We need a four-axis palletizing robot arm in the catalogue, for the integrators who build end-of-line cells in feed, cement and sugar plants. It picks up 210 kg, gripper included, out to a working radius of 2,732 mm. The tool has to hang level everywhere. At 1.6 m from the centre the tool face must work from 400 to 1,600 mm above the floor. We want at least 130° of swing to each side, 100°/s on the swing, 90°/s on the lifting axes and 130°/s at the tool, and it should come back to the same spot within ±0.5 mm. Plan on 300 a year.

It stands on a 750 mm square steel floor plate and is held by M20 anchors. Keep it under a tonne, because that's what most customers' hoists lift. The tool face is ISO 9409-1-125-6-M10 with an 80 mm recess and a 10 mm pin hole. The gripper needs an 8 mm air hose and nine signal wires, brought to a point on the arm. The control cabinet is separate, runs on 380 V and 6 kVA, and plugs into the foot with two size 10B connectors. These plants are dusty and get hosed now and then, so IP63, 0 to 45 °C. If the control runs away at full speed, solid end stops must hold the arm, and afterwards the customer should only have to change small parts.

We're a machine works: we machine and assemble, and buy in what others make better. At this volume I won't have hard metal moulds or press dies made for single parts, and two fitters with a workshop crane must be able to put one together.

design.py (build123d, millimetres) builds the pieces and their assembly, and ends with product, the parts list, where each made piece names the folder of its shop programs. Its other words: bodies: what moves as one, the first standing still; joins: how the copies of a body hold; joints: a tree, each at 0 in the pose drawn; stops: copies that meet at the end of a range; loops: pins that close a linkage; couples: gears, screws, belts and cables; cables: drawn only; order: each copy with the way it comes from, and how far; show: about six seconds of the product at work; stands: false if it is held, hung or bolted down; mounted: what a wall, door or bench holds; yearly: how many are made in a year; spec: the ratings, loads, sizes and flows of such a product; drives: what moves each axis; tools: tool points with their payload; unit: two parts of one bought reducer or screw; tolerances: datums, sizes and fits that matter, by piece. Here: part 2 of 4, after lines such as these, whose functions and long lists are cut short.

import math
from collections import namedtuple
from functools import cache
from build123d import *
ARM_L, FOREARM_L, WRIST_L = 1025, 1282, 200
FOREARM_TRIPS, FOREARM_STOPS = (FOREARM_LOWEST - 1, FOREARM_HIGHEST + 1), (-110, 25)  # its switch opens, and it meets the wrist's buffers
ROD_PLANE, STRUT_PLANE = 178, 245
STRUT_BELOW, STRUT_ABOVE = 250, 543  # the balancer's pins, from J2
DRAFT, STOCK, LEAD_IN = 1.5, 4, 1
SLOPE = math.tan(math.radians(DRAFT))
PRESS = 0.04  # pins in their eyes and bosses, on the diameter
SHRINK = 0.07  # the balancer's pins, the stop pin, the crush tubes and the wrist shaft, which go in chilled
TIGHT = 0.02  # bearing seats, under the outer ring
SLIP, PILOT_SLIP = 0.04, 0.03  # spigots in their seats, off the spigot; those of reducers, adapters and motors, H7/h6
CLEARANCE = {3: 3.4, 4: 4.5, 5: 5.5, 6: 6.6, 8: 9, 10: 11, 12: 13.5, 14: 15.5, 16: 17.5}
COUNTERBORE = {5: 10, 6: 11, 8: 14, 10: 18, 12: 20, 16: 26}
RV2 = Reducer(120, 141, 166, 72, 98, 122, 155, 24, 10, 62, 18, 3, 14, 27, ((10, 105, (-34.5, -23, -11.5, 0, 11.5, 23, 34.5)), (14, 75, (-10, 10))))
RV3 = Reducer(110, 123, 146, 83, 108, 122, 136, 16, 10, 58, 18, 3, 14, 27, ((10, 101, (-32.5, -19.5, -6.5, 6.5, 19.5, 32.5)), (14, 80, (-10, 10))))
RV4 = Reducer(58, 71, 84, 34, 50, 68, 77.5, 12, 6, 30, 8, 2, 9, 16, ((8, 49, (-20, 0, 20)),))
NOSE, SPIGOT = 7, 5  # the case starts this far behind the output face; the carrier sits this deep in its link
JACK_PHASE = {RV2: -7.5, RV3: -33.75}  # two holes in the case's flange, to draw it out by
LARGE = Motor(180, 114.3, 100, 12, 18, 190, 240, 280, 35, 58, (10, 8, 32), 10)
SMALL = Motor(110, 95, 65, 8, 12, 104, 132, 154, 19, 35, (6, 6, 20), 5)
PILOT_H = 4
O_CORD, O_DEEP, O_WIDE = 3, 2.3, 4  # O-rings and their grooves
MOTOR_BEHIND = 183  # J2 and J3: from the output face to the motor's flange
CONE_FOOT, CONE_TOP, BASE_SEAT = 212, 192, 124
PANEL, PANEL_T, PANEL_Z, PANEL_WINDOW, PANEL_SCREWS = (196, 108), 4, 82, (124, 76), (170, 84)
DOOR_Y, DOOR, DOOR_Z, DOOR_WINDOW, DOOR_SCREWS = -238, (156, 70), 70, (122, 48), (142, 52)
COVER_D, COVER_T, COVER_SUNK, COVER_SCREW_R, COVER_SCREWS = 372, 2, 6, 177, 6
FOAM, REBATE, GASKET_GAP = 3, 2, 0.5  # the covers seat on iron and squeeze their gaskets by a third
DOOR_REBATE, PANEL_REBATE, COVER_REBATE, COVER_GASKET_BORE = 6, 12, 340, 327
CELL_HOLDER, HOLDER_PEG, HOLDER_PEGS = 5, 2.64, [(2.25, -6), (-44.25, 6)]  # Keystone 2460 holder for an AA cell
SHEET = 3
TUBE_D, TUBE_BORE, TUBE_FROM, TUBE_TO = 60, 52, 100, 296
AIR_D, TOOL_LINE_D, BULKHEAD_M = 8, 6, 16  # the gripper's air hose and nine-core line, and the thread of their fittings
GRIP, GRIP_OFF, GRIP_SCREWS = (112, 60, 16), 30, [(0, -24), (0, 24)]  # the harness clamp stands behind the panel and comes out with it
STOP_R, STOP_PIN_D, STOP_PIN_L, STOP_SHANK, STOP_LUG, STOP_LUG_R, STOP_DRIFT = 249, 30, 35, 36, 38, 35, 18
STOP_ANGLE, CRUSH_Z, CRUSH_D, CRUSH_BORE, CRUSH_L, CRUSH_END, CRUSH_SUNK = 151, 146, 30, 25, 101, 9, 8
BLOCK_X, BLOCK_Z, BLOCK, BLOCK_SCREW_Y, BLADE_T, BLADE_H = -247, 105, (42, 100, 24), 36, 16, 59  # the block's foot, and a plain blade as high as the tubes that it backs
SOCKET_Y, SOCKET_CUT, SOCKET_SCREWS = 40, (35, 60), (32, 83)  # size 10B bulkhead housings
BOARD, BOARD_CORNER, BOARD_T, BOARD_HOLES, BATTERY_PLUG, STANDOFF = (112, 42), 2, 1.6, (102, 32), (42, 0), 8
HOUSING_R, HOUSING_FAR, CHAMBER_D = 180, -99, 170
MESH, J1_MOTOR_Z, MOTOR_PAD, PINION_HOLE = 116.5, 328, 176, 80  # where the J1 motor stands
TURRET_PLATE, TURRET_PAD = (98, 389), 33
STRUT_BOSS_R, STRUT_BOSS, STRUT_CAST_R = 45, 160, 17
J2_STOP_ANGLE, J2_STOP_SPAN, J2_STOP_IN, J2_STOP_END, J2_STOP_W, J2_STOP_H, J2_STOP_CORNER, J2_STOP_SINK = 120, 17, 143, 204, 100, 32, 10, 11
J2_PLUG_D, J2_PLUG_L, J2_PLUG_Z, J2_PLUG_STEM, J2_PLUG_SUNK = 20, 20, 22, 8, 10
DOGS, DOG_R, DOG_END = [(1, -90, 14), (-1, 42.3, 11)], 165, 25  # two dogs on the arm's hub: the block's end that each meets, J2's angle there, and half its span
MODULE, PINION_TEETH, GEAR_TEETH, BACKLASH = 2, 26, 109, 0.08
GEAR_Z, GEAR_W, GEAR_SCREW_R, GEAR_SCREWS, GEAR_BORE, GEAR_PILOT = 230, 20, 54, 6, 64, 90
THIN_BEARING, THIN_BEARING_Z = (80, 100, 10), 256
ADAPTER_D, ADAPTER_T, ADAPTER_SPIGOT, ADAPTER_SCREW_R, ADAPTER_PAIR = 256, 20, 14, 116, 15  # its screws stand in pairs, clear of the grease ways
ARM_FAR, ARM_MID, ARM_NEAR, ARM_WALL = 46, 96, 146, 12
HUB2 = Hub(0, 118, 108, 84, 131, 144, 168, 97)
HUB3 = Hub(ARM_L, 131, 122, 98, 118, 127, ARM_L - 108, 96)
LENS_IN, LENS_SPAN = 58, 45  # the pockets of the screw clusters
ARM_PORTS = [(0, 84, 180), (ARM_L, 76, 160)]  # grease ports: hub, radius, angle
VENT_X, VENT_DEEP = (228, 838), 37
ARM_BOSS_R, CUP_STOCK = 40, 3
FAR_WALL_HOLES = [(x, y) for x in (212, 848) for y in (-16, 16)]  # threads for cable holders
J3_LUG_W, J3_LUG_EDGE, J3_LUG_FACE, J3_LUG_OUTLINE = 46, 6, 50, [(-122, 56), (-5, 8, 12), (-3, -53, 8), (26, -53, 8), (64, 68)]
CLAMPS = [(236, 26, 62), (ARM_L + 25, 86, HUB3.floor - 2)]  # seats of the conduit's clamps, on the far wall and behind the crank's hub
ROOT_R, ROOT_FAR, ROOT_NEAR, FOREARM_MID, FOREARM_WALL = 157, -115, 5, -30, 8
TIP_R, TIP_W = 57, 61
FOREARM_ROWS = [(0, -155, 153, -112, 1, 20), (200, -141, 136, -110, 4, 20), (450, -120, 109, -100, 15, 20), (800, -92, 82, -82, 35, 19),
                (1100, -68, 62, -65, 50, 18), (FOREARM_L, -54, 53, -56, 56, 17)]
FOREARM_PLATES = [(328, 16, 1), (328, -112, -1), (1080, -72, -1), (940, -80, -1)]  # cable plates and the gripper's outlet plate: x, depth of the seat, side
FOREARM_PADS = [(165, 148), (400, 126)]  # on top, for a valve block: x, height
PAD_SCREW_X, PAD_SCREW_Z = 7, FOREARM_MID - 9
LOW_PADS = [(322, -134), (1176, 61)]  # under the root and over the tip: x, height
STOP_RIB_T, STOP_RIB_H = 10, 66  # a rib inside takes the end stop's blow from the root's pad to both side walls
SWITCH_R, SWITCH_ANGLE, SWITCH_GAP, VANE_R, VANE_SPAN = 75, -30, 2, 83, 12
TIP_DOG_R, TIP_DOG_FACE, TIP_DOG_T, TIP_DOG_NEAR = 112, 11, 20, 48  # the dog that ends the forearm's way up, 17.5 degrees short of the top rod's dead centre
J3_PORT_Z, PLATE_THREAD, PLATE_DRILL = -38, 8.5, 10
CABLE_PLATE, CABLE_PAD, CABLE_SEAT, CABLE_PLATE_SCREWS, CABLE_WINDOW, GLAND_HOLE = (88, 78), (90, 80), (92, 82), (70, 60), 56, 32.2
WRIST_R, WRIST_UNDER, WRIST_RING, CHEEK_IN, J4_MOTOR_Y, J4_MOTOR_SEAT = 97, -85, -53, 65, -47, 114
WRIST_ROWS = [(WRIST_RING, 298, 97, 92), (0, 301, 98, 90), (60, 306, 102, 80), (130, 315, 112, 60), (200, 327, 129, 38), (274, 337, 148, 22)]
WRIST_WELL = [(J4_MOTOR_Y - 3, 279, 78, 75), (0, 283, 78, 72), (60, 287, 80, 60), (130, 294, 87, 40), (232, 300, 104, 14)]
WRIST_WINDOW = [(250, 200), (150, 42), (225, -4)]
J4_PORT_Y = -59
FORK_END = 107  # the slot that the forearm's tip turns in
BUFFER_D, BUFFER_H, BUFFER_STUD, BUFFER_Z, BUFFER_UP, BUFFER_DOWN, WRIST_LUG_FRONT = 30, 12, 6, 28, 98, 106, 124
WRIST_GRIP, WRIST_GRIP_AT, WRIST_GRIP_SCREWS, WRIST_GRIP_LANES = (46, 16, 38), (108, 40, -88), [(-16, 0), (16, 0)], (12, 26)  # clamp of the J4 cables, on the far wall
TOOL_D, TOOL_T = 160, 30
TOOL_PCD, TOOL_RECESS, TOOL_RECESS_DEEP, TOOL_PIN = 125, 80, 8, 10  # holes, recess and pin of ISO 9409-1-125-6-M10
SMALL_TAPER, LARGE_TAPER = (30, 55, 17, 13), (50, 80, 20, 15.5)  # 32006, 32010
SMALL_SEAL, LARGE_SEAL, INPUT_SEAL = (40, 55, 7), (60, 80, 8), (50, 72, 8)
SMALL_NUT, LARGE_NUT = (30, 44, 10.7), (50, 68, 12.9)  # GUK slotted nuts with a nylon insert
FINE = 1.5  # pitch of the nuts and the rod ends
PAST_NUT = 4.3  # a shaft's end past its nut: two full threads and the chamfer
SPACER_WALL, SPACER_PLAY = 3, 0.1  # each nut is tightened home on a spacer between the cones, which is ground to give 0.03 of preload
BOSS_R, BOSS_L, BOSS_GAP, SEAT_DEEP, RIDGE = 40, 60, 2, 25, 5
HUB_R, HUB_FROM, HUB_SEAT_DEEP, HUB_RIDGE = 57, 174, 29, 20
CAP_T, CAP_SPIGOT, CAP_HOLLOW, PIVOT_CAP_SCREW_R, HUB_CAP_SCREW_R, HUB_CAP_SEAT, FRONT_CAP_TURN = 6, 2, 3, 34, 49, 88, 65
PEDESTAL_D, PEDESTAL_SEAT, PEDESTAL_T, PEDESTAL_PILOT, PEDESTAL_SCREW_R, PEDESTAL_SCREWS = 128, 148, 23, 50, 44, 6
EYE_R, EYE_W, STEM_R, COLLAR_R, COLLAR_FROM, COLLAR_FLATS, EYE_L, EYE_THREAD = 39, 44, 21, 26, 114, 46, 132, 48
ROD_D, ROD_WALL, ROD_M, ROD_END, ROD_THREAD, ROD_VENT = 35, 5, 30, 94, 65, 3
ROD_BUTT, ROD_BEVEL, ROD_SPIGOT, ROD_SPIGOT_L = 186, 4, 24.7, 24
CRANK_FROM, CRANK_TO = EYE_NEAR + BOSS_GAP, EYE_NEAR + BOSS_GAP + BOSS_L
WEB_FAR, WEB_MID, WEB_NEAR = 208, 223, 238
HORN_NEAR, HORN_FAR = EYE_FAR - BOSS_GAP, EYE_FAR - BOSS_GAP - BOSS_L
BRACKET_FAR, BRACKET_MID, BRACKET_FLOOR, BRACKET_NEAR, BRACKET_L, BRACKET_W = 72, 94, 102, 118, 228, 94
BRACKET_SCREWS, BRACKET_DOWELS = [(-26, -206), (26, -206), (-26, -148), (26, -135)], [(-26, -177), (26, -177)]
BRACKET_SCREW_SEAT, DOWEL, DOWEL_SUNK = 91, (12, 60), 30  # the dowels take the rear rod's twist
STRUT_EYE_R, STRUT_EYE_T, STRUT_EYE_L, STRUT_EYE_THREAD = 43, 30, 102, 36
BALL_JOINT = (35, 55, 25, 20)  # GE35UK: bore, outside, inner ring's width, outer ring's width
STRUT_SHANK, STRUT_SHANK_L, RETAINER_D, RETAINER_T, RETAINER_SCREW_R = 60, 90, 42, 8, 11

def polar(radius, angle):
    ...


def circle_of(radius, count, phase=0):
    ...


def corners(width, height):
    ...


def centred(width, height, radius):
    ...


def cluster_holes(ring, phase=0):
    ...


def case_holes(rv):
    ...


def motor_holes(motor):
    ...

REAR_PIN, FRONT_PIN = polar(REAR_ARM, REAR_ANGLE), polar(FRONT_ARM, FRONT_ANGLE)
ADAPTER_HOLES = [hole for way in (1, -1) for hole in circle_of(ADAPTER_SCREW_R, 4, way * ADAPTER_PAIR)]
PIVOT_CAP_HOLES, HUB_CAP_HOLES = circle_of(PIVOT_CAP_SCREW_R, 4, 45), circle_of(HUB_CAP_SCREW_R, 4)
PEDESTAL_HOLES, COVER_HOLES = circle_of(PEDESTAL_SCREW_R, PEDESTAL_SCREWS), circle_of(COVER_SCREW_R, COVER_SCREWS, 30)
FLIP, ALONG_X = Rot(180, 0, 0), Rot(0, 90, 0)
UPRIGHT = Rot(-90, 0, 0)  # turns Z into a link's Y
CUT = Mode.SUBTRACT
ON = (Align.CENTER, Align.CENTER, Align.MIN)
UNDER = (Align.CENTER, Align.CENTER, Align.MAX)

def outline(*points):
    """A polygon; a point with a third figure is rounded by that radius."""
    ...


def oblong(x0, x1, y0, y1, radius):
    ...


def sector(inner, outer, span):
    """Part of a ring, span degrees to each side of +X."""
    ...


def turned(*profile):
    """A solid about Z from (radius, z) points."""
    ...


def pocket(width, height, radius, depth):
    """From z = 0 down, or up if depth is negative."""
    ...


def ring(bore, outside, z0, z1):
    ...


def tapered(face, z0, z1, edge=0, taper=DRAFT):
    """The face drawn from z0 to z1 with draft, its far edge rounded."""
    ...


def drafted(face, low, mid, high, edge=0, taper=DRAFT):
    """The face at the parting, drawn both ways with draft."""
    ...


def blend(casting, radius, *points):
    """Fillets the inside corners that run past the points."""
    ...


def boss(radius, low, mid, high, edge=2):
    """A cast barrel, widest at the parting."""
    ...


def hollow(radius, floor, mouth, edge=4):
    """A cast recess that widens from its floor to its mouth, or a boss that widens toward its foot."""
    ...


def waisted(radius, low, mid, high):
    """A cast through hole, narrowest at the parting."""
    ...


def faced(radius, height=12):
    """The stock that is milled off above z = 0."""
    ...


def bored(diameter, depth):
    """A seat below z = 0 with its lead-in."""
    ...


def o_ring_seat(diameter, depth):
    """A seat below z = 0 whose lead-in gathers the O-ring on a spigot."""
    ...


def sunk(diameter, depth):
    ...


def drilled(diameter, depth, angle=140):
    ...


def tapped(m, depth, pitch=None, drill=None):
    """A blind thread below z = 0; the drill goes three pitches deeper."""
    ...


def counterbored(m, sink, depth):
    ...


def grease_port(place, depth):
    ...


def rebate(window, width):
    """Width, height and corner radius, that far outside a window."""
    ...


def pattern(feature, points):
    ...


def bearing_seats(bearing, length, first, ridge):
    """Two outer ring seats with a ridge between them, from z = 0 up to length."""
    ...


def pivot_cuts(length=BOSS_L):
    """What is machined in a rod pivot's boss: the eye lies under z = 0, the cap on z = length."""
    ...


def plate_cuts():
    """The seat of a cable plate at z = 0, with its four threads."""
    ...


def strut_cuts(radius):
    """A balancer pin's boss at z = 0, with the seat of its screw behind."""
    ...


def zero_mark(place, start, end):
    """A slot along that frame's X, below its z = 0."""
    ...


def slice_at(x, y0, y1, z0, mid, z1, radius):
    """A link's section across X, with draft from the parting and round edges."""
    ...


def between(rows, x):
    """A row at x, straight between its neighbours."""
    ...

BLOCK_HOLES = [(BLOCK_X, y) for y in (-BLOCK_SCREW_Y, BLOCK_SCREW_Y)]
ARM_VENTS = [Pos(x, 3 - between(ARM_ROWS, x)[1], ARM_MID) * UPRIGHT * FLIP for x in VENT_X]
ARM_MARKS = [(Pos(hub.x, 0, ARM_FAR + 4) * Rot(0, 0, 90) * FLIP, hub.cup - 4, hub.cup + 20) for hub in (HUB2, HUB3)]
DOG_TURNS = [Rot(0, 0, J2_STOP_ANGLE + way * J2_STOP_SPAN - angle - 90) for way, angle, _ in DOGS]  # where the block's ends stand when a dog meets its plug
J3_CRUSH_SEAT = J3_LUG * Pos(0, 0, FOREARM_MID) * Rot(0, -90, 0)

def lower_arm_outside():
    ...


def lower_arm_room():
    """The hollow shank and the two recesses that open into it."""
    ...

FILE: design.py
def lens_points(hub):
    """A cluster's pocket: its two ends, and the middles of its outer and inner arc."""
    r, inner = hub.recess - 6, LENS_IN + (9 if hub is HUB3 else 0)
    return polar(r, -LENS_SPAN), (r, 0), polar(r, LENS_SPAN), (inner, 0)


def lens(hub):
    start, outer, end, inner = lens_points(hub)
    with BuildSketch() as sketch:
        with BuildLine():
            ThreePointArc(start, outer, end)
            ThreePointArc(end, inner, start)
        make_face()
        fillet(sketch.vertices(), 6.5)
    return sketch.face()


def make_lower_arm():
    with BuildPart() as arm:
        add(lower_arm_outside())
        add(lower_arm_room(), mode=CUT)
        for hub, rv in ((HUB2, RV2), (HUB3, RV3)):
            with Locations(Pos(hub.x, 0, hub.face - SPIGOT) * FLIP):  # the floor is faced where the case turns beside it
                add([faced(hub.cup - 1), bored(2 * rv.carrier, SPIGOT)], mode=CUT)
            with Locations((hub.x, 0, hub.seat)):
                add([Solid.extrude(lens(hub), (0, 0, hub.floor - hub.seat + 4)).rotate(Axis.Z, angle) for angle in (0, 120, 240)], mode=CUT)
                for holes in rv.rings:
                    add(pattern(sunk(CLEARANCE[holes[0]], 32), cluster_holes(holes)), mode=CUT)
        for (x, radius, angle), hub in zip(ARM_PORTS, (HUB2, HUB3)):
            with Locations(Pos(x, 0, hub.floor - 1) * Pos(*polar(radius, angle))):
                add([faced(7, 4), tapped(10, 12, 1, 40)], mode=CUT)
        with Locations((ARM_L, 0, PEDESTAL_SEAT)):
            add([faced(PEDESTAL_D / 2 + 3), bored(PEDESTAL_PILOT, 7), *pattern(tapped(10, 26), PEDESTAL_HOLES)], mode=CUT)
        with Locations((STRUT_ABOVE, 0, STRUT_BOSS)):
            add(strut_cuts(ARM_BOSS_R), mode=CUT)
        with Locations(*CLAMPS):
            add([faced(21, 6), tapped(6, 9)], mode=CUT)
        with Locations((0, 0, ARM_FAR + ARM_WALL + 0.5)):
            add(pattern(tapped(5, 6), FAR_WALL_HOLES), mode=CUT)
        with Locations(*[turn * Pos(RV2.bolt_r, way * (J2_PLUG_L - 10), ARM_FAR - 1) for turn, (way, _, _) in zip(DOG_TURNS, DOGS)]):  # the dogs' faces
            Box(40, 20, 30, align=UNDER, mode=CUT)
        with Locations(J3_CRUSH_SEAT):
            Box(J3_LUG_FACE, J3_LUG_FACE, 2 * STOCK, align=ON, mode=CUT)
            add(bored(CRUSH_D, CRUSH_SUNK), mode=CUT)
        add([zero_mark(*mark) for mark in ARM_MARKS], mode=CUT)
        with Locations(*ARM_VENTS):
            add([faced(9), sunk(10, VENT_DEEP)], mode=CUT)
    return arm.part


# ---- Forearm: ductile iron, a tapered box

J3_FLANGE = HUB3.face - RV3.flange_to
J3_ADAPTER = HUB3.face - MOTOR_BEHIND + ADAPTER_T
J3_INLET = Pos(-ROOT_R - 1, 0, J3_PORT_Z) * Rot(0, -90, 0), 76
J3_MARK = Pos(0, 0, ROOT_NEAR), -ROOT_R - 3, 3 - RV3.flange
VANES = [Pos(FOREARM_L, 0) * Rot(0, 0, SWITCH_ANGLE - trip - math.copysign(VANE_SPAN, trip)) for trip in FOREARM_TRIPS]
VANE_FACES = [vane * Pos(SWITCH_R - 4, 0, -TIP_W) * FLIP for vane in VANES]
PAD_HOLES = [(x + way * PAD_SCREW_X, top, PAD_SCREW_Z) for x, top in FOREARM_PADS for way in (1, -1)]


def forearm_slice(x, y0, y1, z0, z1, edge, wall=0):
    return slice_at(x, y0 + wall, y1 - wall, z0 + wall, FOREARM_MID, z1 - wall, edge - wall)


def plate_place(x, depth, way):
    return Pos(x, 0, depth) * (Rot() if way > 0 else FLIP)


@cache
def forearm_outside():
    with BuildPart() as forearm:
        loft([forearm_slice(*row) for row in FOREARM_ROWS])
        add(boss(ROOT_R, ROOT_FAR, FOREARM_MID, ROOT_NEAR + STOCK, 4))
        add(boss(TIP_R + 1, -TIP_W - STOCK, FOREARM_MID, TIP_W + STOCK).moved(Pos(FOREARM_L, 0)))
        for x, depth, way in FOREARM_PLATES:
            add(tapered(oblong(*centred(*CABLE_PAD, 5)), -14, 3).moved(plate_place(x, depth, way)))
        for x, top in FOREARM_PADS:
            add(drafted(oblong(x - 15, x + 15, top - 20, top, 2), FOREARM_MID - 20, FOREARM_MID, FOREARM_MID + 12, 1.5))
        for x, top in LOW_PADS:
            add(drafted(oblong(x - 15, x + 15, *sorted((top, top - math.copysign(10, top))), 2), FOREARM_MID - 12, FOREARM_MID, FOREARM_MID + 12, 1.5))
        add([drafted(sector(TIP_R - 8, VANE_R, VANE_SPAN), -TIP_W - 3, FOREARM_MID, FOREARM_MID + 4).moved(vane) for vane in VANES])
        face = TIP_DOG_FACE + 1  # at the parting
        dog = outline((TIP_R - 17, face), (TIP_DOG_R, face, 3), (TIP_DOG_R, face - TIP_DOG_T, 8), (TIP_R - 17, -36))
        add(drafted(dog, FOREARM_MID - 6, FOREARM_MID, TIP_DOG_NEAR).moved(Pos(FOREARM_L, 0) * Rot(0, 0, -FOREARM_STOPS[1])))
        add([waisted(CHAMBER_D / 2 - STOCK - 2, -130, FOREARM_MID, 30), hollow(RV3.case - STOCK, J3_FLANGE - 12, 30), hollow(ADAPTER_D / 2 - STOCK, J3_ADAPTER - STOCK, -130)], mode=CUT)
        add(waisted(LARGE_TAPER[1] / 2 - 9, -80, FOREARM_MID, 80).moved(Pos(FOREARM_L, 0)), mode=CUT)
    return forearm.part


@cache
def forearm_room():
    rows = [between(FOREARM_ROWS, 80), *FOREARM_ROWS[1:-1], between(FOREARM_ROWS, FOREARM_L - TIP_R - 8)]
    with BuildPart() as room:
        loft([forearm_slice(*row, FOREARM_WALL) for row in rows])
        Cylinder(ROOT_R + 2, 300, mode=CUT)
        add(drafted(oblong(-STOP_RIB_T / 2, STOP_RIB_T / 2, 0, STOP_RIB_H, 3), ROOT_FAR, FOREARM_MID, ROOT_NEAR, taper=-1).moved(Pos(*LOW_PADS[0])), mode=CUT)
        fillet(room.edges(Select.NEW), 3)
        for x, depth, way in FOREARM_PLATES:  # the core's prints leave the cable windows
            add(hollow(CABLE_WINDOW / 2 - 1, 40, -30).moved(plate_place(x, depth, way)))
    return room.part


def make_forearm():
    with BuildPart() as forearm:
        add(forearm_outside())
        add(forearm_room(), mode=CUT)
        with Locations((0, 0, ROOT_NEAR)):  # J3 case
            add([faced(ROOT_R + 1), bored(2 * RV3.flange + 2, ROOT_NEAR - J3_FLANGE)], mode=CUT)
        with Locations((0, 0, J3_FLANGE)):
            add([o_ring_seat(2 * RV3.case, 16), *pattern(tapped(10, 24), case_holes(RV3))], mode=CUT)
        with Locations(Pos(0, 0, J3_ADAPTER) * FLIP):
            add([faced(ADAPTER_D / 2 + 2, 60), o_ring_seat(CHAMBER_D, 42), *pattern(tapped(10, 20), ADAPTER_HOLES)], mode=CUT)
        with Locations((FOREARM_L, 0, -TIP_W)):
            add([faced(TIP_R + 2).moved(FLIP), faced(TIP_R + 2).moved(Pos(0, 0, 2 * TIP_W)), bearing_seats(LARGE_TAPER, 2 * TIP_W, HUB_SEAT_DEEP, 2 * (TIP_W - HUB_SEAT_DEEP))], mode=CUT)
        for plate in FOREARM_PLATES:
            with Locations(plate_place(*plate)):
                add(plate_cuts(), mode=CUT)
        with Locations(*VANE_FACES):
            add(faced(22), mode=CUT)
        with Locations(*[Pos(*hole) * UPRIGHT for hole in PAD_HOLES]):
            add(tapped(6, 9), mode=CUT)
        add([grease_port(*J3_INLET), zero_mark(*J3_MARK)], mode=CUT)
    return forearm.part


# ---- Wrist housing: aluminium, a fork and a cup that rises into the horn

CHEEK = WRIST_R + 2
J4_FACE = WRIST_UNDER - RV4.flange_to  # height of the J4 output face
SHAFT_HEAD, SHAFT_HEAD_T, HEAD_ROOM_DEEP, NUT_ROOM_DEEP = 86, 6, 15, 17
SHAFT_HOLES = circle_of(37, 6, 15)  # the wrist shaft's flange is screwed to the near cheek
BUFFER_SEAT = between(FOREARM_ROWS, FOREARM_L - BUFFER_DOWN)[2] + BUFFER_H
BUFFERS = [Pos(BUFFER_UP, TIP_DOG_FACE + BUFFER_H, BUFFER_Z) * UPRIGHT * FLIP, Rot(0, 0, FOREARM_STOPS[0]) * Pos(-BUFFER_DOWN, BUFFER_SEAT, BUFFER_Z) * UPRIGHT * FLIP]
J4_OUTLET = Pos(WRIST_L, J4_PORT_Y, -WRIST_R - 1) * FLIP, 54
J4_MARK = Pos(WRIST_L, WRIST_UNDER) * UPRIGHT * FLIP, WRIST_R - 6, WRIST_R + 13  # its gauge stands in the tool flange's pin hole
SWITCH_SEAT = Pos(*polar(SWITCH_R, SWITCH_ANGLE), 2 - WRIST_R) * FLIP
WRIST_GRIP_SEAT, WRIST_GRIP_PAD = Pos(*WRIST_GRIP_AT) * UPRIGHT, (WRIST_GRIP[0] + 10, WRIST_GRIP[1] + 24, 10)


def wrist_slice(y, front, near, radius, far, far_radius):
    return outline((-80, -near), (front - near * SLOPE, -near, radius), (front, 0), (front - far * SLOPE, far, far_radius), (-80, far)).moved(Pos(0, y) * UPRIGHT)


@cache
def wrist_outside():
    first, (x, y) = WRIST_ROWS[0], FRONT_PIN
    with BuildPart() as wrist:
        loft([wrist_slice(*row, WRIST_R, first[3]) for row in WRIST_ROWS])
        extrude(wrist_slice(*first, WRIST_R, first[3]), WRIST_RING - WRIST_UNDER + 10, dir=(0, -1, 0))
        flank = outline((-14, -46), (24, -50), (86, WRIST_UNDER - STOCK - 1.5), (360, WRIST_UNDER - STOCK - 1.5), (360, y - 2), (x - 50, y - 2), (28, 50), (-14, 30))
        add(drafted(flank, -110, 0, 160), mode=Mode.INTERSECT)
    return wrist.part


@cache
def wrist_casting():
    with BuildPart() as wrist:
        add(wrist_outside())
        loft([wrist_slice(*row, WRIST_WELL[0][2], WRIST_WELL[0][3]) for row in WRIST_WELL], mode=CUT)
        relief = outline((-120, 42), (-62, 42, 30), (HORN_FAR + 4, 226, 30), (HORN_FAR + 4, 300), (-120, 300))  # the far side stays low
        extrude(relief.moved(Location(Plane(origin=(400, 0, 0), x_dir=(0, 0, 1), z_dir=(-1, 0, 0)))), 500, mode=CUT)
        extrude(oblong(-100, FORK_END, -120, 0, 6).moved(Pos(0, 0, -CHEEK_IN - 8)), 2 * CHEEK_IN + 16, mode=CUT)
        low, top = TIP_DOG_FACE + BUFFER_H, (BUFFERS[1] * Pos(-BUFFER_D / 2 - 3, 0)).position
        lug = outline((top.X - (top.Y - low) / math.tan(math.radians(FOREARM_STOPS[0])), low), (WRIST_LUG_FRONT, low, 4), (WRIST_LUG_FRONT, top.Y, 4), (top.X, top.Y))
        extrude(lug.moved(Pos(0, 0, BUFFER_Z - BUFFER_D / 2 - 2)), WRIST_R - BUFFER_Z + 12, dir=(0, 0, 1))
        extrude(outline(*[(*p, r) for p, r in zip(WRIST_WINDOW, (15, 11, 14))]).moved(Pos(0, 0, 62)), 100, mode=CUT)
        add([hollow(TIP_R - 0.5, CHEEK + STOCK, CHEEK_IN, 2).moved(side) for side in (Rot(), FLIP)])
        add(waisted(LARGE_SEAL[0] / 2 - 7, -CHEEK - 10, 0, CHEEK + 10), mode=CUT)
        add(hollow(BOSS_R - 0.5, HORN_NEAR + STOCK, HORN_FAR - STOCK, 2).moved(Pos(*FRONT_PIN)))
        add(drafted(oblong(WRIST_L + WRIST_R - 10, WRIST_L + WRIST_R + 8, WRIST_UNDER - 3, WRIST_RING - 2, 2), -11, 0, 11, 1.5))  # zero mark
        with Locations(Pos(WRIST_L, 0) * UPRIGHT):
            add(turned((0, J4_MOTOR_Y - 8), (74, J4_MOTOR_Y - 8), (73, J4_MOTOR_Y + 3), (0, J4_MOTOR_Y + 3)))
            add(turned((0, -110), (RV4.case - STOCK, -110), (RV4.case - STOCK, WRIST_UNDER + 16, 4), (SMALL.pilot / 2 - STOCK, WRIST_UNDER + 16, 3), (SMALL.pilot / 2 - STOCK, -30), (0, -30)), mode=CUT)
    return wrist.part

def make_wrist_housing():
    with BuildPart() as wrist:
        add(wrist_casting())
        split(bisect_by=Plane.XZ.offset(-WRIST_UNDER), keep=Keep.BOTTOM)
        with Locations(Pos(WRIST_L, WRIST_UNDER) * UPRIGHT * FLIP):
            add([o_ring_seat(2 * RV4.case, 20), sunk(SMALL.pilot, 45), *pattern(tapped(6, 14), case_holes(RV4)), *pattern(sunk(SMALL.bolt_m, 42), motor_holes(SMALL))], mode=CUT)
        with Locations(Pos(WRIST_L, J4_MOTOR_Y) * UPRIGHT):
            add(pocket(J4_MOTOR_SEAT, J4_MOTOR_SEAT, 10, -8), mode=CUT)
        for side, deep in ((Rot(), HEAD_ROOM_DEEP), (FLIP, NUT_ROOM_DEEP)):
            with Locations(side * Pos(0, 0, CHEEK)):
                add([faced(TIP_R + 2), bored(HUB_CAP_SEAT, deep), *pattern(tapped(4, 9), HUB_CAP_HOLES)], mode=CUT)
            with Locations(side * Pos(0, 0, CHEEK - deep)):
                add(bored(LARGE_SEAL[0], 30), mode=CUT)
        with Locations((0, 0, CHEEK - HEAD_ROOM_DEEP)):
            add(pattern(tapped(6, 12), SHAFT_HOLES), mode=CUT)
        with Locations(*BUFFERS):
            add(tapped(6, 8), mode=CUT)
        with Locations(Pos(*FRONT_PIN, HORN_NEAR) * FLIP):
            add(pivot_cuts(), mode=CUT)
        with Locations(SWITCH_SEAT):
            add([faced(12), sunk(12, 24)], mode=CUT)
        with Locations(WRIST_GRIP_SEAT):
            add([pocket(*WRIST_GRIP_PAD, -4), *pattern(tapped(6, 14), WRIST_GRIP_SCREWS)], mode=CUT)
        add([grease_port(*J4_OUTLET), zero_mark(*J4_MARK)], mode=CUT)
    return wrist.part


# ---- Bell crank, anchor bracket and eyes: ductile iron

CRANK_TIPS = [Pos(*REAR_PIN, CRANK_FROM), Pos(*FRONT_PIN, CRANK_FROM) * Rot(0, 0, FRONT_CAP_TURN)]


@cache
def crank_casting():
    with BuildPart() as crank:
        with BuildSketch(mode=Mode.PRIVATE) as web:
            with BuildLine():
                ThreePointArc((-360, 128), (-10, 268), (298, 310))
                Line((298, 310), (314, 240))
                ThreePointArc((314, 240), (165, 143), (47, -27))
                Line((47, -27), (-26, -47))
                ThreePointArc((-26, -47), (-200, 29), (-350, 57))
                Line((-350, 57), (-360, 128))
            make_face()
            fillet(web.vertices(), 10)
        windows = []
        for arcs, radii in (((((-284, 128), (-180, 178), (-79, 216)), ((-40, 86), (-70, 64), (-90, 30)), ((-90, 30), (-180, 62), (-266, 78))), (18, 20, 6, 4, 18)),
                            ((((-48, 227), (90, 259), (232, 280)), ((220, 224), (131, 158), (66, 72)), ((66, 72), (37, 91), (-4, 97))), (20, 24, 26, 5, 6))):
            with BuildSketch(mode=Mode.PRIVATE) as window:
                with BuildLine():
                    for arc, following in zip(arcs, arcs[1:] + arcs[:1]):
                        ThreePointArc(*arc)
                        if arc[2] != following[0]:
                            Line(arc[2], following[0])
                make_face()
                for corner, radius in zip((arcs[0][0], arcs[0][2], arcs[1][0], arcs[1][2], arcs[2][2]), radii):
                    fillet(window.vertices().sort_by_distance((*corner, 0))[0], radius)
            windows.append(window.face())
        add(drafted(web.face(), WEB_FAR, WEB_MID, WEB_NEAR))
        add([tapered(window, WEB_MID, z, taper=-DRAFT) for window in windows for z in (WEB_FAR - 1, WEB_NEAR + 1)], mode=CUT)
        fillet([edge for flat in crank.faces().filter_by(Plane.XY) for edge in flat.edges()], 6)
        add(boss(HUB_R + 1, HUB_FROM - STOCK, WEB_MID, CRANK_TO + STOCK))
        add(waisted(LARGE_TAPER[1] / 2 - 8, HUB_FROM - 10, WEB_MID, CRANK_TO + 10), mode=CUT)
        with Locations(REAR_PIN, FRONT_PIN):
            add(boss(BOSS_R + 1, CRANK_FROM - 3, WEB_MID, CRANK_TO + STOCK))
        blend(crank, 4, *[(*corner, z) for corner in ((-17, 55), (259, 264), (-316, 118), (-311, 75)) for z in (WEB_FAR, WEB_NEAR)])
    return crank.part


def make_bell_crank():
    with BuildPart() as crank:
        add(crank_casting())
        with Locations((0, 0, HUB_FROM)):
            add([faced(HUB_R + 2).moved(FLIP), bearing_seats(LARGE_TAPER, CRANK_TO - CAP_SPIGOT - 1 - HUB_FROM, HUB_SEAT_DEEP, HUB_RIDGE)], mode=CUT)
        with Locations((0, 0, CRANK_TO)):
            add([faced(HUB_R + 2), bored(HUB_CAP_SEAT, CAP_SPIGOT + 1), *pattern(tapped(4, 9), HUB_CAP_HOLES)], mode=CUT)
        with Locations(*CRANK_TIPS):
            add(pivot_cuts(), mode=CUT)
    return crank.part


@cache
def bracket_casting():
    half = BRACKET_W / 2
    with BuildPart() as bracket:
        flank = outline((-half, -BRACKET_L, 4), (half, -BRACKET_L, 4), (BOSS_R - 1, 0, 4), (1 - BOSS_R, 0, 4))
        add(drafted(flank, TURRET_PAD - STOCK, BRACKET_MID, BRACKET_NEAR, 2))
        relief = outline((0, 20), (0, -100), (TURRET_PAD - STOCK - 1, -100), (BRACKET_FAR + 4, -36, 30), (BRACKET_FAR + 4, 20))
        extrude(relief.moved(Location(Plane(origin=(60, 0, 0), x_dir=(0, 0, 1), z_dir=(-1, 0, 0)))), 120, mode=CUT)
        add(tapered(outline((7 - half, 8 - BRACKET_L, 5), (half - 7, 8 - BRACKET_L, 5), (BOSS_R - 6, -48, 5), (6 - BOSS_R, -48, 5)), BRACKET_NEAR + 1, BRACKET_FLOOR, 3), mode=CUT)
        add(boss(BOSS_R + 1, BRACKET_FAR - STOCK, BRACKET_MID, HORN_NEAR + STOCK))
    return bracket.part


def make_anchor_bracket():
    with BuildPart() as bracket:
        add(bracket_casting())
        split(bisect_by=Plane.XY.offset(TURRET_PAD), keep=Keep.TOP)
        with Locations(Pos(0, 0, HORN_NEAR) * FLIP):
            add(pivot_cuts(HORN_NEAR - BRACKET_FAR), mode=CUT)
        with Locations((0, 0, BRACKET_FLOOR + 2)):
            add([*pattern(counterbored(12, BRACKET_FLOOR + 2 - BRACKET_SCREW_SEAT, 80), BRACKET_SCREWS), *pattern(sunk(DOWEL[0], 80), BRACKET_DOWELS)], mode=CUT)
    return bracket.part


@cache
def rod_eye_casting():
    with BuildPart() as eye:
        add(boss(EYE_R + 0.5, -EYE_W / 2 - 2, 0, EYE_W / 2 + 2, 3))
        add(turned((0, 20), (STEM_R, 20), (STEM_R, COLLAR_FROM - 2, 3), (COLLAR_R, COLLAR_FROM + 2, 3), (COLLAR_R, EYE_L + 2), (0, EYE_L + 3)).moved(ALONG_X * Rot(0, 0, 90)))
        fillet(eye.edges(Select.NEW), 3)
    return eye.part


def make_rod_eye():
    with BuildPart() as eye:
        add(rod_eye_casting())
        split(bisect_by=Plane.YZ.offset(EYE_L), keep=Keep.BOTTOM)
        for side in (Rot(), FLIP):
            with Locations(side * Pos(0, 0, EYE_W / 2)):
                add([faced(EYE_R + 1), bored(SMALL_SEAL[0], EYE_W - 4)], mode=CUT)
            with Locations(side * Pos(EYE_L, 0, COLLAR_FLATS / 2)):  # for the spanner that holds the eye against its lock nut
                Box(2 * (EYE_L - COLLAR_FROM + 4), 2 * COLLAR_R, 10, align=ON, mode=CUT)
        with Locations(Pos(EYE_L, 0) * ALONG_X):
            add([sunk(ROD_M, EYE_THREAD), sunk(ROD_M - FINE, EYE_THREAD + 6)], mode=CUT)
    return eye.part


@cache
def balancer_eye_casting():
    end, half = STRUT_EYE_L + 3, 36
    turn = math.degrees(math.atan2(half, end) + math.acos(STRUT_EYE_R / math.hypot(half, end)))
    with BuildPart() as eye:
        with BuildSketch(mode=Mode.PRIVATE) as flank:
            with BuildLine():
                ThreePointArc(polar(STRUT_EYE_R, turn), (-STRUT_EYE_R, 0), polar(STRUT_EYE_R, -turn))
                Polyline(polar(STRUT_EYE_R, -turn), (end, -half), (end, half), polar(STRUT_EYE_R, turn))
            make_face()
            fillet(flank.vertices().group_by(Axis.X)[-1], 3)
        add(drafted(flank.face(), 1 - STRUT_EYE_T / 2, 0, STRUT_EYE_T / 2 - 1, 2))
        add(boss(33, -STRUT_EYE_T / 2 - 2, 0, STRUT_EYE_T / 2 + 2, 1))
        add(turned((0, 40), (14, 41), (23, 48, 4), (23, STRUT_EYE_L + 3.5), (0, STRUT_EYE_L + 4.5)).moved(ALONG_X))
    return eye.part


def make_balancer_eye():
    with BuildPart() as eye:
        add(balancer_eye_casting())
        split(bisect_by=Plane.YZ.offset(STRUT_EYE_L), keep=Keep.BOTTOM)
        with Locations((0, 0, STRUT_EYE_T / 2)):
            add([faced(34, 4), bored(BALL_JOINT[1] - TIGHT, (STRUT_EYE_T + BALL_JOINT[3]) / 2), sunk(BALL_JOINT[1] - 5, 40)], mode=CUT)
        with Locations(FLIP * Pos(0, 0, STRUT_EYE_T / 2)):
            add(faced(34, 4), mode=CUT)
        with Locations(Pos(STRUT_EYE_L, 0) * ALONG_X):
            add([sunk(ROD_M, STRUT_EYE_THREAD), sunk(ROD_M - FINE, STRUT_EYE_THREAD + 6)], mode=CUT)
    return eye.part


# ---- Turned pieces: each has its outside and its bore as (radius, z) points, rising in z

def stepped(*steps, ends=(LEAD_IN, LEAD_IN), inside=False):
    """Steps (diameter, from, to) as a profile, with every outer corner chamfered."""
    points, way = [], -1 if inside else 1
    for k, (d, z0, z1) in enumerate(steps):
        r = d / 2
        first = ends[0] if k == 0 else 0.5 * (way * (d - steps[k - 1][0]) > 2)
        last = ends[1] if k == len(steps) - 1 else 0.5 * (way * (d - steps[k + 1][0]) > 2)
        points += [(r - way * first, z0), (r, z0 + first)] if first else [(r, z0)]
        points += [(r, z1 - last), (r - way * last, z1)] if last else [(r, z1)]
    return points


def lathed(outside, *bores):
    with BuildPart() as part:
        add(turned((0, outside[0][1]), *outside, (0, outside[-1][1])))
        for bore in bores:
            add(turned((0, bore[0][1]), *bore, (0, bore[-1][1])), mode=CUT)
    return part.part


# rod pins: z = 0 is the face of the boss
PIN_HEAD, PIN_HEAD_T, PIN_DOME, PIN_DOME_H = 58, 5, 40, 14
PIN_NUT = SEAT_DEEP + RIDGE + SMALL_TAPER[2]
PIN_UNDER, PIN_SHOULDER, PIN_END = -BOSS_GAP - EYE_W, SEAT_DEEP - SMALL_TAPER[2], PIN_NUT + SMALL_NUT[2] + PAST_NUT
PIN_TOP = PIN_UNDER - PIN_HEAD_T - PIN_DOME_H
PIN_STEPS = [(PIN_HEAD, PIN_UNDER - PIN_HEAD_T, PIN_UNDER), (SMALL_SEAL[0] + PRESS, PIN_UNDER, PIN_SHOULDER), (SMALL_TAPER[0], PIN_SHOULDER, PIN_END)]
CRANK_PIN = stepped(*PIN_STEPS)
LIP_LEAD_D, LIP_LEAD_L = 37, 3  # the cone that opens the lip of a greased pivot's seal
ROD_PIN = [*stepped((PIN_DOME, PIN_TOP, PIN_UNDER - PIN_HEAD_T), PIN_STEPS[0], (SMALL_SEAL[0] + PRESS, PIN_UNDER, PIN_SHOULDER - LIP_LEAD_L), ends=(3, 0)),
           (LIP_LEAD_D / 2, PIN_SHOULDER), *stepped(PIN_STEPS[-1], ends=(0, LEAD_IN))]
GREASE_Z, GREASE_D = 24, 4  # grease goes through the pin into the cap, back through both bearings, and out under the seal, whose lip faces outward


def make_crank_pin():
    with BuildPart() as pin:
        add(lathed(CRANK_PIN))
    return pin.part


def make_rod_pin():
    with BuildPart() as pin:
        add(lathed(ROD_PIN))
        with Locations(Pos(0, 0, PIN_TOP) * FLIP):  # nipple and grease way
            add(tapped(10, 9, 1, GREASE_Z - PIN_TOP), mode=CUT)
        Hole(GREASE_D / 2)
    return pin.part


HUB_BEARING = HUB_FROM + HUB_SEAT_DEEP - LARGE_TAPER[2]
HUB_NUT = HUB_FROM + HUB_SEAT_DEEP + HUB_RIDGE + LARGE_TAPER[2]
PEDESTAL_TOP, PEDESTAL_SINK = PEDESTAL_SEAT + PEDESTAL_T, 11
CRANK_SHAFT = stepped((PEDESTAL_PILOT - SLIP, PEDESTAL_SEAT - 6, PEDESTAL_SEAT), (PEDESTAL_D, PEDESTAL_SEAT, PEDESTAL_TOP),
                      (LARGE_SEAL[0], PEDESTAL_TOP, HUB_BEARING), (LARGE_TAPER[0], HUB_BEARING, HUB_NUT + LARGE_NUT[2] + PAST_NUT))


def make_crank_shaft():
    with BuildPart() as shaft:
        add(lathed(CRANK_SHAFT))
        with Locations((0, 0, PEDESTAL_TOP)):
            add(pattern(counterbored(10, PEDESTAL_SINK, PEDESTAL_T), PEDESTAL_HOLES), mode=CUT)
    return shaft.part


TIP_BEARING = TIP_W - HUB_SEAT_DEEP + LARGE_TAPER[2]
WRIST_NUT = CHEEK - NUT_ROOM_DEEP + 1
HEAD_UNDER = CHEEK - HEAD_ROOM_DEEP
WRIST_SHAFT = stepped((LARGE_TAPER[0], -WRIST_NUT - LARGE_NUT[2] - PAST_NUT, TIP_BEARING), (LARGE_SEAL[0] + SHRINK, TIP_BEARING, HEAD_UNDER), (SHAFT_HEAD, HEAD_UNDER, HEAD_UNDER + SHAFT_HEAD_T), ends=(LEAD_IN, 0.5))
SLEEVE = stepped((LARGE_SEAL[0] - SLIP, -WRIST_NUT, -TIP_BEARING), ends=(0.5, LEAD_IN))
SLEEVE_BORE = stepped((LARGE_TAPER[0] + SLIP, -WRIST_NUT, -TIP_BEARING), ends=(0.5, 0.5), inside=True)


def make_wrist_shaft():
    with BuildPart() as shaft:
        add(lathed(WRIST_SHAFT))
        with Locations((0, 0, HEAD_UNDER + SHAFT_HEAD_T)):
            add(pattern(sunk(CLEARANCE[6], SHAFT_HEAD_T), SHAFT_HOLES), mode=CUT)
    return shaft.part


def make_wrist_sleeve():
    with BuildPart() as sleeve:
        add(lathed(SLEEVE, SLEEVE_BORE))
    return sleeve.part


def spacer_profiles(bearing, length, collar=0):
    """The collar keeps a spacer in line that is shut in before its shaft comes."""
    outside, ends = bearing[0] + 2 * SPACER_WALL, (0.5, 0.5)
    steps = [(outside, 0, length / 2 - 5), (collar, length / 2 - 5, length / 2 + 5), (outside, length / 2 + 5, length)] if collar else [(outside, 0, length)]
    return stepped(*steps, ends=ends), stepped((bearing[0] + SPACER_PLAY, 0, length), ends=ends, inside=True)


PIVOT_SPACER, HUB_SPACER = spacer_profiles(SMALL_TAPER, RIDGE), spacer_profiles(LARGE_TAPER, HUB_RIDGE)
WRIST_SPACER = spacer_profiles(LARGE_TAPER, 2 * (TIP_W - HUB_SEAT_DEEP), LARGE_TAPER[1] - 7)


def make_spacer(profiles):
    with BuildPart() as spacer:
        add(lathed(*profiles))
    return spacer.part


BALL_FROM, BALL_TO = STRUT_PLANE - BALL_JOINT[2] / 2, STRUT_PLANE + BALL_JOINT[2] / 2
COLLAR_TO, STRUT_PIN_END = STRUT_PLANE - STRUT_EYE_T / 2 - 4, BALL_TO - 2
RETAINER_HOLES, RETAINER_SINK = circle_of(RETAINER_SCREW_R, 3, 90), 5.5
# the pin has no step where it leaves its boss: 26 kN bend it there with 105 MPa
BALANCER_PIN = stepped((STRUT_SHANK + SHRINK, STRUT_BOSS - STRUT_SHANK_L, COLLAR_TO), (RETAINER_D, COLLAR_TO, BALL_FROM), (BALL_JOINT[0], BALL_FROM, STRUT_PIN_END))
RETAINER = stepped((BALL_JOINT[0] - 0.2, -1.5, 0), (RETAINER_D, 0, RETAINER_T), ends=(0.5, 0.5))


def make_balancer_pin():
    with BuildPart() as pin:
        add(lathed(BALANCER_PIN))
        with Locations((0, 0, STRUT_PIN_END)):
            add(pattern(tapped(5, 10), RETAINER_HOLES), mode=CUT)
        with Locations(Pos(0, 0, STRUT_BOSS - STRUT_SHANK_L) * FLIP):
            add(tapped(12, 26), mode=CUT)
    return pin.part


def make_retainer():
    with BuildPart() as retainer:
        add(lathed(RETAINER))
        with Locations((0, 0, RETAINER_T)):
            add(pattern(counterbored(5, RETAINER_SINK, 12), RETAINER_HOLES), mode=CUT)
    return retainer.part


COUNTERSINK = 9  # for ISO 10642 M4


def cap_profiles(radius, seat):
    return (stepped((seat - 0.1, -CAP_SPIGOT, 0), (2 * radius, 0, CAP_T), ends=(0.5, 0.5)), stepped((seat - 7, -CAP_SPIGOT, CAP_HOLLOW), ends=(0.5, 0), inside=True))


HUB_CAP, PIVOT_CAP = cap_profiles(HUB_R, HUB_CAP_SEAT), cap_profiles(BOSS_R, SMALL_TAPER[1])


def cap(profiles, holes):
    with BuildPart() as part:
        add(lathed(*profiles))
        with Locations(*[(x, y, CAP_T) for x, y in holes]):
            CounterSinkHole(CLEARANCE[4] / 2, COUNTERSINK / 2, CAP_T, 90)
    return part.part


def make_hub_cap():
    return cap(HUB_CAP, HUB_CAP_HOLES)


def make_pivot_cap():
    return cap(PIVOT_CAP, PIVOT_CAP_HOLES)


# tie rods: z counts from the pin. One end has a left-hand thread, so that turning the rod levels the flange
# Each end is TIG welded through the tube's whole wall, in a 45 degree bevel with its spigot as backing, and dressed flush; the weld's metal is left out
ROD_STUD = [(ROD_M / 2 - 1.5, ROD_END), (ROD_M / 2, ROD_END + 1.5), (ROD_M / 2, ROD_END + ROD_THREAD + 3), (ROD_D / 2, ROD_END + ROD_THREAD + 5), (ROD_D / 2, ROD_BUTT - ROD_BEVEL),
            (ROD_D / 2 - ROD_BEVEL, ROD_BUTT), (ROD_SPIGOT / 2, ROD_BUTT), (ROD_SPIGOT / 2, ROD_BUTT + ROD_SPIGOT_L - LEAD_IN), (ROD_SPIGOT / 2 - LEAD_IN, ROD_BUTT + ROD_SPIGOT_L)]


def make_rod_end():
    with BuildPart() as end:
        add(lathed(ROD_STUD))
    return end.part


def tie_rod(centres):
    with BuildPart() as rod:
        add(ring(ROD_D - 2 * ROD_WALL, ROD_D, ROD_BUTT, centres - ROD_BUTT))
        with Locations(Pos(-ROD_D / 2, 0, centres / 2) * Rot(0, -90, 0)):
            add(sunk(ROD_VENT, 2 * ROD_WALL), mode=CUT)
    return rod.part


def make_rear_rod():
    return tie_rod(ARM_L)


def make_top_rod():
    return tie_rod(FOREARM_L)


# motor adapter: z = 0 is the motor's flange
O_GROOVE_Z = ADAPTER_T + 5
ADAPTER = stepped((ADAPTER_D, 0, ADAPTER_T), (CHAMBER_D - PILOT_SLIP, ADAPTER_T, ADAPTER_T + ADAPTER_SPIGOT))
ADAPTER_SEAL = PILOT_H + 2 + INPUT_SEAL[2]
ADAPTER_BORE = stepped((LARGE.pilot, 0, PILOT_H + 1), (INPUT_SEAL[1], PILOT_H + 1, ADAPTER_SEAL), (INPUT_SEAL[0] + 4, ADAPTER_SEAL, ADAPTER_T + ADAPTER_SPIGOT), ends=(LEAD_IN, 0), inside=True)


def make_motor_adapter():
    with BuildPart() as adapter:
        add(lathed(ADAPTER, ADAPTER_BORE))
        add(ring(CHAMBER_D - 2 * O_DEEP, CHAMBER_D + 2, O_GROOVE_Z, O_GROOVE_Z + O_WIDE), mode=CUT)
        with Locations((0, 0, ADAPTER_T)):
            add([*pattern(sunk(CLEARANCE[10], ADAPTER_T), ADAPTER_HOLES), *pattern(sunk(LARGE.bolt_m, ADAPTER_T), motor_holes(LARGE))], mode=CUT)
    return adapter.part


# tool flange: z = 0 is the tool's face
TOOL_SINK, TOOL_CLUSTERS = 12, 60
TOOL_HOLES = circle_of(TOOL_PCD / 2, 6, 30)
TOOL = stepped((TOOL_D, 0, TOOL_T))
TOOL_BORE = stepped((TOOL_RECESS, 0, TOOL_RECESS_DEEP), ends=(LEAD_IN, 0), inside=True)
TOOL_SEAT = stepped((2 * RV4.carrier, TOOL_T - SPIGOT, TOOL_T), ends=(0, LEAD_IN), inside=True)


def make_tool_flange():
    with BuildPart() as flange:
        add(lathed(TOOL, TOOL_BORE, TOOL_SEAT))
        Hole(10 / 2)  # J4's grease inlet, M10 x 1
        with Locations(FLIP):
            add([*pattern(tapped(10, 16), TOOL_HOLES), drilled(TOOL_PIN, 12).moved(Pos(TOOL_PCD / 2, 0)),
                 *pattern(counterbored(8, TOOL_SINK, TOOL_T), cluster_holes(RV4.rings[0], TOOL_CLUSTERS))], mode=CUT)
    return flange.part


TUBE_TRACK = TUBE_TO - 32
TUBE = stepped((TUBE_D + PRESS, TUBE_FROM, BASE_SEAT + 2), (TUBE_D + 2, BASE_SEAT + 2, TUBE_TRACK), (TUBE_D, TUBE_TRACK, TUBE_TO))
TUBE_INSIDE = stepped((TUBE_BORE, TUBE_FROM, TUBE_TO), inside=True)


def make_cable_tube():
    with BuildPart() as tube:
        add(lathed(TUBE, TUBE_INSIDE))
    return tube.part


# stop pin: z = 0 is the underside of its lug. The folding tube bends it with 720 MPa, and it gives way at 140 kN
STOP_PIN = stepped((STOP_PIN_D + SHRINK, -STOP_PIN_L, STOP_SHANK))


def make_stop_pin():
    with BuildPart() as pin:
        add(lathed(STOP_PIN))
    return pin.part


# crush tubes: z = 0 is the face of the block's blade or the arm's lug, and the closed end meets the pin or the forearm's pad
def crush_profile(length):
    return stepped((CRUSH_D + SHRINK, -CRUSH_SUNK, length - CRUSH_SUNK), ends=(0.5, LEAD_IN))


def make_crush_tube(length):
    with BuildPart() as tube:
        add(lathed(crush_profile(length)))
        with Locations(Pos(0, 0, -CRUSH_SUNK) * FLIP):
            add(drilled(CRUSH_BORE, length - CRUSH_END), mode=CUT)
    return tube.part


# stop block: each tube lies along the chord that the pin takes from the stop angle to the middle of the blade
BLOCK_SINK, BLOCK_CORNER = 13, 6
BLADE_FACES = [Pos(-STOP_R - BLOCK_X, 0) * Rot(0, 0, way * STOP_ANGLE / 2) * Pos(BLADE_T, 0) for way in (1, -1)]
CRUSH_SEATS = [face * Pos(0, 0, CRUSH_Z - BLOCK_Z) * ALONG_X for face in BLADE_FACES]
BLOCK_MARK = Pos(0, 0, BLADE_H), -BLOCK[0] / 2 - 4, BLOCK[0] / 2 + 4


def make_stop_block():
    with BuildPart() as block:
        Box(*BLOCK[:2], BLADE_H, align=ON)
        fillet(block.edges().filter_by(Axis.Z), BLOCK_CORNER)
        with Locations(*[face * Pos(0, 0, BLOCK[2]) for face in BLADE_FACES]):
            Box(BLOCK[1], BLOCK[1], BLADE_H, align=(Align.MIN, Align.CENTER, Align.MIN), mode=CUT)
        with Locations(*[(0, y, BLOCK[2]) for _, y in BLOCK_HOLES]):
            add(counterbored(12, BLOCK_SINK, BLOCK[2]), mode=CUT)
        with Locations(*CRUSH_SEATS):
            add(sunk(CRUSH_D, CRUSH_SUNK), mode=CUT)
        add(zero_mark(*BLOCK_MARK), mode=CUT)
    return block.part


# J2's stop: z = 0 lies on the case's flange. The blow on either end runs straight to the far wall of its pocket
J2_STOP_HOLES = [polar(RV2.bolt_r, way * 180 / RV2.bolts) for way in (1, -1)]
J2_STOP_ENDS = [Rot(0, 0, way * J2_STOP_SPAN) * Pos(RV2.bolt_r, 0, J2_PLUG_Z) * Rot(-way * 90, 0, 0) for way in (1, -1)]
J2_STOP_CORNERS = [polar(J2_STOP_IN, J2_STOP_SPAN), (J2_STOP_W / 2 / math.tan(math.radians(J2_STOP_SPAN)), J2_STOP_W / 2), (J2_STOP_END, J2_STOP_W / 2)]
J2_PLUG = stepped((J2_PLUG_STEM + PRESS, 1 - J2_PLUG_SUNK, 0), (J2_PLUG_D, 0, J2_PLUG_L), ends=(0.5, 0.5))


def make_shoulder_stop():
    with BuildPart() as stop:
        with BuildSketch():
            with BuildLine():
                sides = Polyline(*J2_STOP_CORNERS, *[(x, -y) for x, y in J2_STOP_CORNERS[::-1]])
                ThreePointArc(sides @ 1, (J2_STOP_IN, 0), sides @ 0)
            make_face()
            fillet(vertices().group_by(Axis.X)[-1], J2_STOP_CORNER)
        extrude(amount=J2_STOP_H, dir=(0, 0, 1))
        with Locations(*[(x, y, J2_STOP_H) for x, y in J2_STOP_HOLES]):
            CounterBoreHole(CLEARANCE[10] / 2, COUNTERBORE[10] / 2, J2_STOP_SINK)
        with Locations(*J2_STOP_ENDS):
            add(drilled(J2_PLUG_STEM, J2_PLUG_SUNK, 118), mode=CUT)
    return stop.part


def make_crush_plug():
    with BuildPart() as plug:
        add(lathed(J2_PLUG))
    return plug.part


# ---- J1 spur stage

def spur(teeth):
    """Involute teeth of 20 degrees, one of them on +X."""
    pitch = MODULE * teeth / 2
    base, root, tip = pitch * math.cos(math.radians(20)), pitch - 1.25 * MODULE, pitch + MODULE + 0.1
    involute = lambda r: math.tan(math.acos(base / r)) - math.acos(base / r)
    half = lambda r: math.degrees((math.pi * MODULE - 2 * BACKLASH) / (4 * pitch) + involute(pitch) - involute(max(r, base)))
    start = max(base, root + 0.38 * MODULE)
    foot = half(start) + math.degrees(0.26 * MODULE / root)
    with BuildLine() as tooth:
        for way in (-1, 1):
            Line(polar(root, way * foot), polar(start, way * half(start)))
            ThreePointArc(*[polar(r, way * half(r)) for r in (start, pitch, tip)])
        Line(polar(tip, -half(tip)), polar(tip, half(tip)))
        Line(polar(root, foot), polar(root, 360 / teeth - foot))
    return Face(Wire([edge.rotate(Axis.Z, 360 * k / teeth) for k in range(teeth) for edge in tooth.edges()]))


def tooth_gaps(teeth, z0, z1):
    rim = Face(Wire.make_circle(MODULE * (teeth / 2 + 3)), [spur(teeth).outer_wire()])
    return Solid.extrude(rim.moved(Pos(0, 0, z0)), (0, 0, z1 - z0))


# pinion: z = 0 is the motor's flange
PINION_TO = GEAR_Z + GEAR_W - J1_MOTOR_Z
PINION_FROM, PINION_SINK, PINION_HUB, PINION_END, PINION_D, PINION_NECK = PINION_TO - 22, 11, -61, -6, 54, 43
KEYWAY = LARGE.shaft / 2 + 3.3
PINION = stepped((MODULE * (PINION_TEETH + 2), PINION_FROM, PINION_TO), (PINION_NECK, PINION_TO, PINION_HUB), (PINION_D, PINION_HUB, PINION_END), ends=(0.5, LEAD_IN))
PINION_BORE = stepped((LARGE.shaft, -LARGE.shaft_l, PINION_END), ends=(0, LEAD_IN), inside=True)
PINION_RELIEF_D, PINION_RELIEF_FROM, PINION_KEY_TO = 43, -54, -48  # the slotting tool runs out into this groove


def make_j1_pinion():
    with BuildPart() as pinion:
        add(lathed(PINION, PINION_BORE))
        with Locations(Pos(0, 0, PINION_FROM) * FLIP):
            add(counterbored(10, PINION_SINK, -LARGE.shaft_l - PINION_FROM), mode=CUT)
        add(tooth_gaps(PINION_TEETH, PINION_FROM - 1, PINION_TO + 1), mode=CUT)
        add(ring(LARGE.shaft - 2, PINION_RELIEF_D, PINION_RELIEF_FROM, PINION_KEY_TO), mode=CUT)
        with Locations((0, 0, PINION_KEY_TO)):
            Box(KEYWAY, LARGE.key[0], -PINION_KEY_TO, align=(Align.MIN, Align.CENTER, Align.MIN), mode=CUT)
    return pinion.part


GEAR_SINK, GEAR_HOLES = 7, circle_of(GEAR_SCREW_R, GEAR_SCREWS)
GEAR_JOURNAL = THIN_BEARING_Z - GEAR_Z
GEAR = stepped((GEAR_PILOT - SLIP, -4, 0), (MODULE * (GEAR_TEETH + 2), 0, GEAR_W), (86, GEAR_W, GEAR_JOURNAL), (THIN_BEARING[0], GEAR_JOURNAL, GEAR_JOURNAL + THIN_BEARING[2]))
GEAR_INSIDE = stepped((GEAR_BORE, -4, GEAR_JOURNAL + THIN_BEARING[2]), inside=True)


def make_centre_gear():
    with BuildPart() as gear:
        add(lathed(GEAR, GEAR_INSIDE))
        with Locations((0, 0, GEAR_W)):
            add(pattern(counterbored(6, GEAR_SINK, GEAR_W), GEAR_HOLES), mode=CUT)
        add(tooth_gaps(GEAR_TEETH, -1, GEAR_W + 1), mode=CUT)
    return gear.part


# ---- Sheet steel, gaskets and the battery board

STANDOFF_HOLE, BULKHEAD_HOLE, OUTLETS = 4.2, BULKHEAD_M + 0.2, [(0, -13), (0, 13)]
SOCKET_HOLES = [(side + x, y) for side in (-SOCKET_Y, SOCKET_Y) for x, y in corners(*SOCKET_SCREWS)]


def make_connector_panel():
    with BuildPart() as panel:
        with BuildSketch():
            RectangleRounded(*PANEL, 6)
            with Locations((-SOCKET_Y, 0), (SOCKET_Y, 0)):
                RectangleRounded(*SOCKET_CUT, 2, mode=CUT)
            Circle(BULKHEAD_HOLE / 2, mode=CUT)
            with Locations(*corners(*PANEL_SCREWS)):
                Circle(CLEARANCE[6] / 2, mode=CUT)
            with Locations(*GRIP_SCREWS):
                Circle(6 / 2, mode=CUT)
            with Locations(*SOCKET_HOLES):
                Circle(4 / 2, mode=CUT)
        extrude(amount=PANEL_T)
    return panel.part


def make_battery_door():
    with BuildPart() as door:
        with BuildSketch():
            RectangleRounded(*DOOR, 9)
            with Locations(*corners(*DOOR_SCREWS)):
                Circle(CLEARANCE[5] / 2, mode=CUT)
            with Locations(*corners(*BOARD_HOLES)):
                Circle(STANDOFF_HOLE / 2, mode=CUT)
        extrude(amount=SHEET)
    return door.part


def make_bottom_cover():
    with BuildPart() as cover:
        with BuildSketch():
            Circle(COVER_D / 2)
            with Locations(*COVER_HOLES):
                Circle(CLEARANCE[6] / 2, mode=CUT)
        extrude(amount=COVER_T)
    return cover.part


def window_gasket(window, width):
    with BuildPart() as gasket:
        with BuildSketch():
            RectangleRounded(*rebate(window, width - GASKET_GAP))
            RectangleRounded(*rebate(window, GASKET_GAP), mode=CUT)
        extrude(amount=FOAM)
    return gasket.part


def make_panel_gasket():
    return window_gasket(PANEL_WINDOW, PANEL_REBATE)


def make_door_gasket():
    return window_gasket(DOOR_WINDOW, DOOR_REBATE)

def make_cover_gasket():
    with BuildPart() as gasket:
        with BuildSketch():
            Circle(COVER_REBATE / 2 - GASKET_GAP)
            Circle(COVER_GASKET_BORE / 2, mode=CUT)
        extrude(amount=FOAM)
    return gasket.part


def window_plate(hole, places):
    with BuildPart() as plate:
        with BuildSketch():
            RectangleRounded(*CABLE_PLATE, 3)
            with Locations(*places):
                Circle(hole / 2, mode=CUT)
            with Locations(*corners(*CABLE_PLATE_SCREWS)):
                Circle(CLEARANCE[5] / 2, mode=CUT)
        extrude(amount=SHEET)
    return plate.part


def make_cable_plate():
    return window_plate(GLAND_HOLE, [(0, 0)])


def make_outlet_plate():
    return window_plate(BULKHEAD_HOLE, OUTLETS)


def make_battery_board():
    with BuildPart() as board:
        with BuildSketch():
            RectangleRounded(*BOARD, BOARD_CORNER)
            with Locations(*corners(*BOARD_HOLES)):
                Circle(3.2 / 2, mode=CUT)
            with Locations(*HOLDER_PEGS):
                Circle(HOLDER_PEG / 2, mode=CUT)
        extrude(amount=BOARD_T)
    return board.part


# ---- RV reducers, bought. Teeth, pins and needles are left out, and discs and crankshafts ride with the carrier

def levels(rv):
    """Main bearings: inner and outer radius; then the heights at which the two begin and end."""
    outer = (rv.carrier + rv.case) / 2 + 1
    return 2 * rv.carrier - outer, outer, *[round(share * rv.length) for share in (0.24, 0.4, 0.73, 0.89)]


def thread_depth(m):
    return {8: 14, 10: 22, 14: 24, 16: 26}[m]


def make_reducer_case(rv):
    _, outer, _, b, c, _ = levels(rv)
    groove = rv.flange_to + 5
    with BuildPart() as case:
        add(turned((outer, NOSE), (rv.case - 1, NOSE), (rv.case, NOSE + 1), (rv.case, rv.flange_from), (rv.flange, rv.flange_from), (rv.flange, rv.flange_to - 1), (rv.flange - 1, rv.flange_to),
                   (rv.case - PILOT_SLIP / 2, rv.flange_to), (rv.case - PILOT_SLIP / 2, rv.length - 1), (rv.case - 1, rv.length), (outer, rv.length), (outer, c), (rv.carrier + 1, c), (rv.carrier + 1, b), (outer, b)))
        add(ring(2 * (rv.case - O_DEEP), 2 * rv.flange, groove, groove + O_WIDE), mode=CUT)
        with Locations(Pos(0, 0, rv.flange_from) * FLIP):
            hole = counterbored(6, 7, 30) if rv is RV4 else sunk(CLEARANCE[rv.bolt_m], 30)
            add(pattern(hole, circle_of(rv.bolt_r, rv.bolts)), mode=CUT)
            if rv in JACK_PHASE:
                add(pattern(sunk(10, 16), circle_of(rv.bolt_r, 2, JACK_PHASE[rv])), mode=CUT)
    return case.part
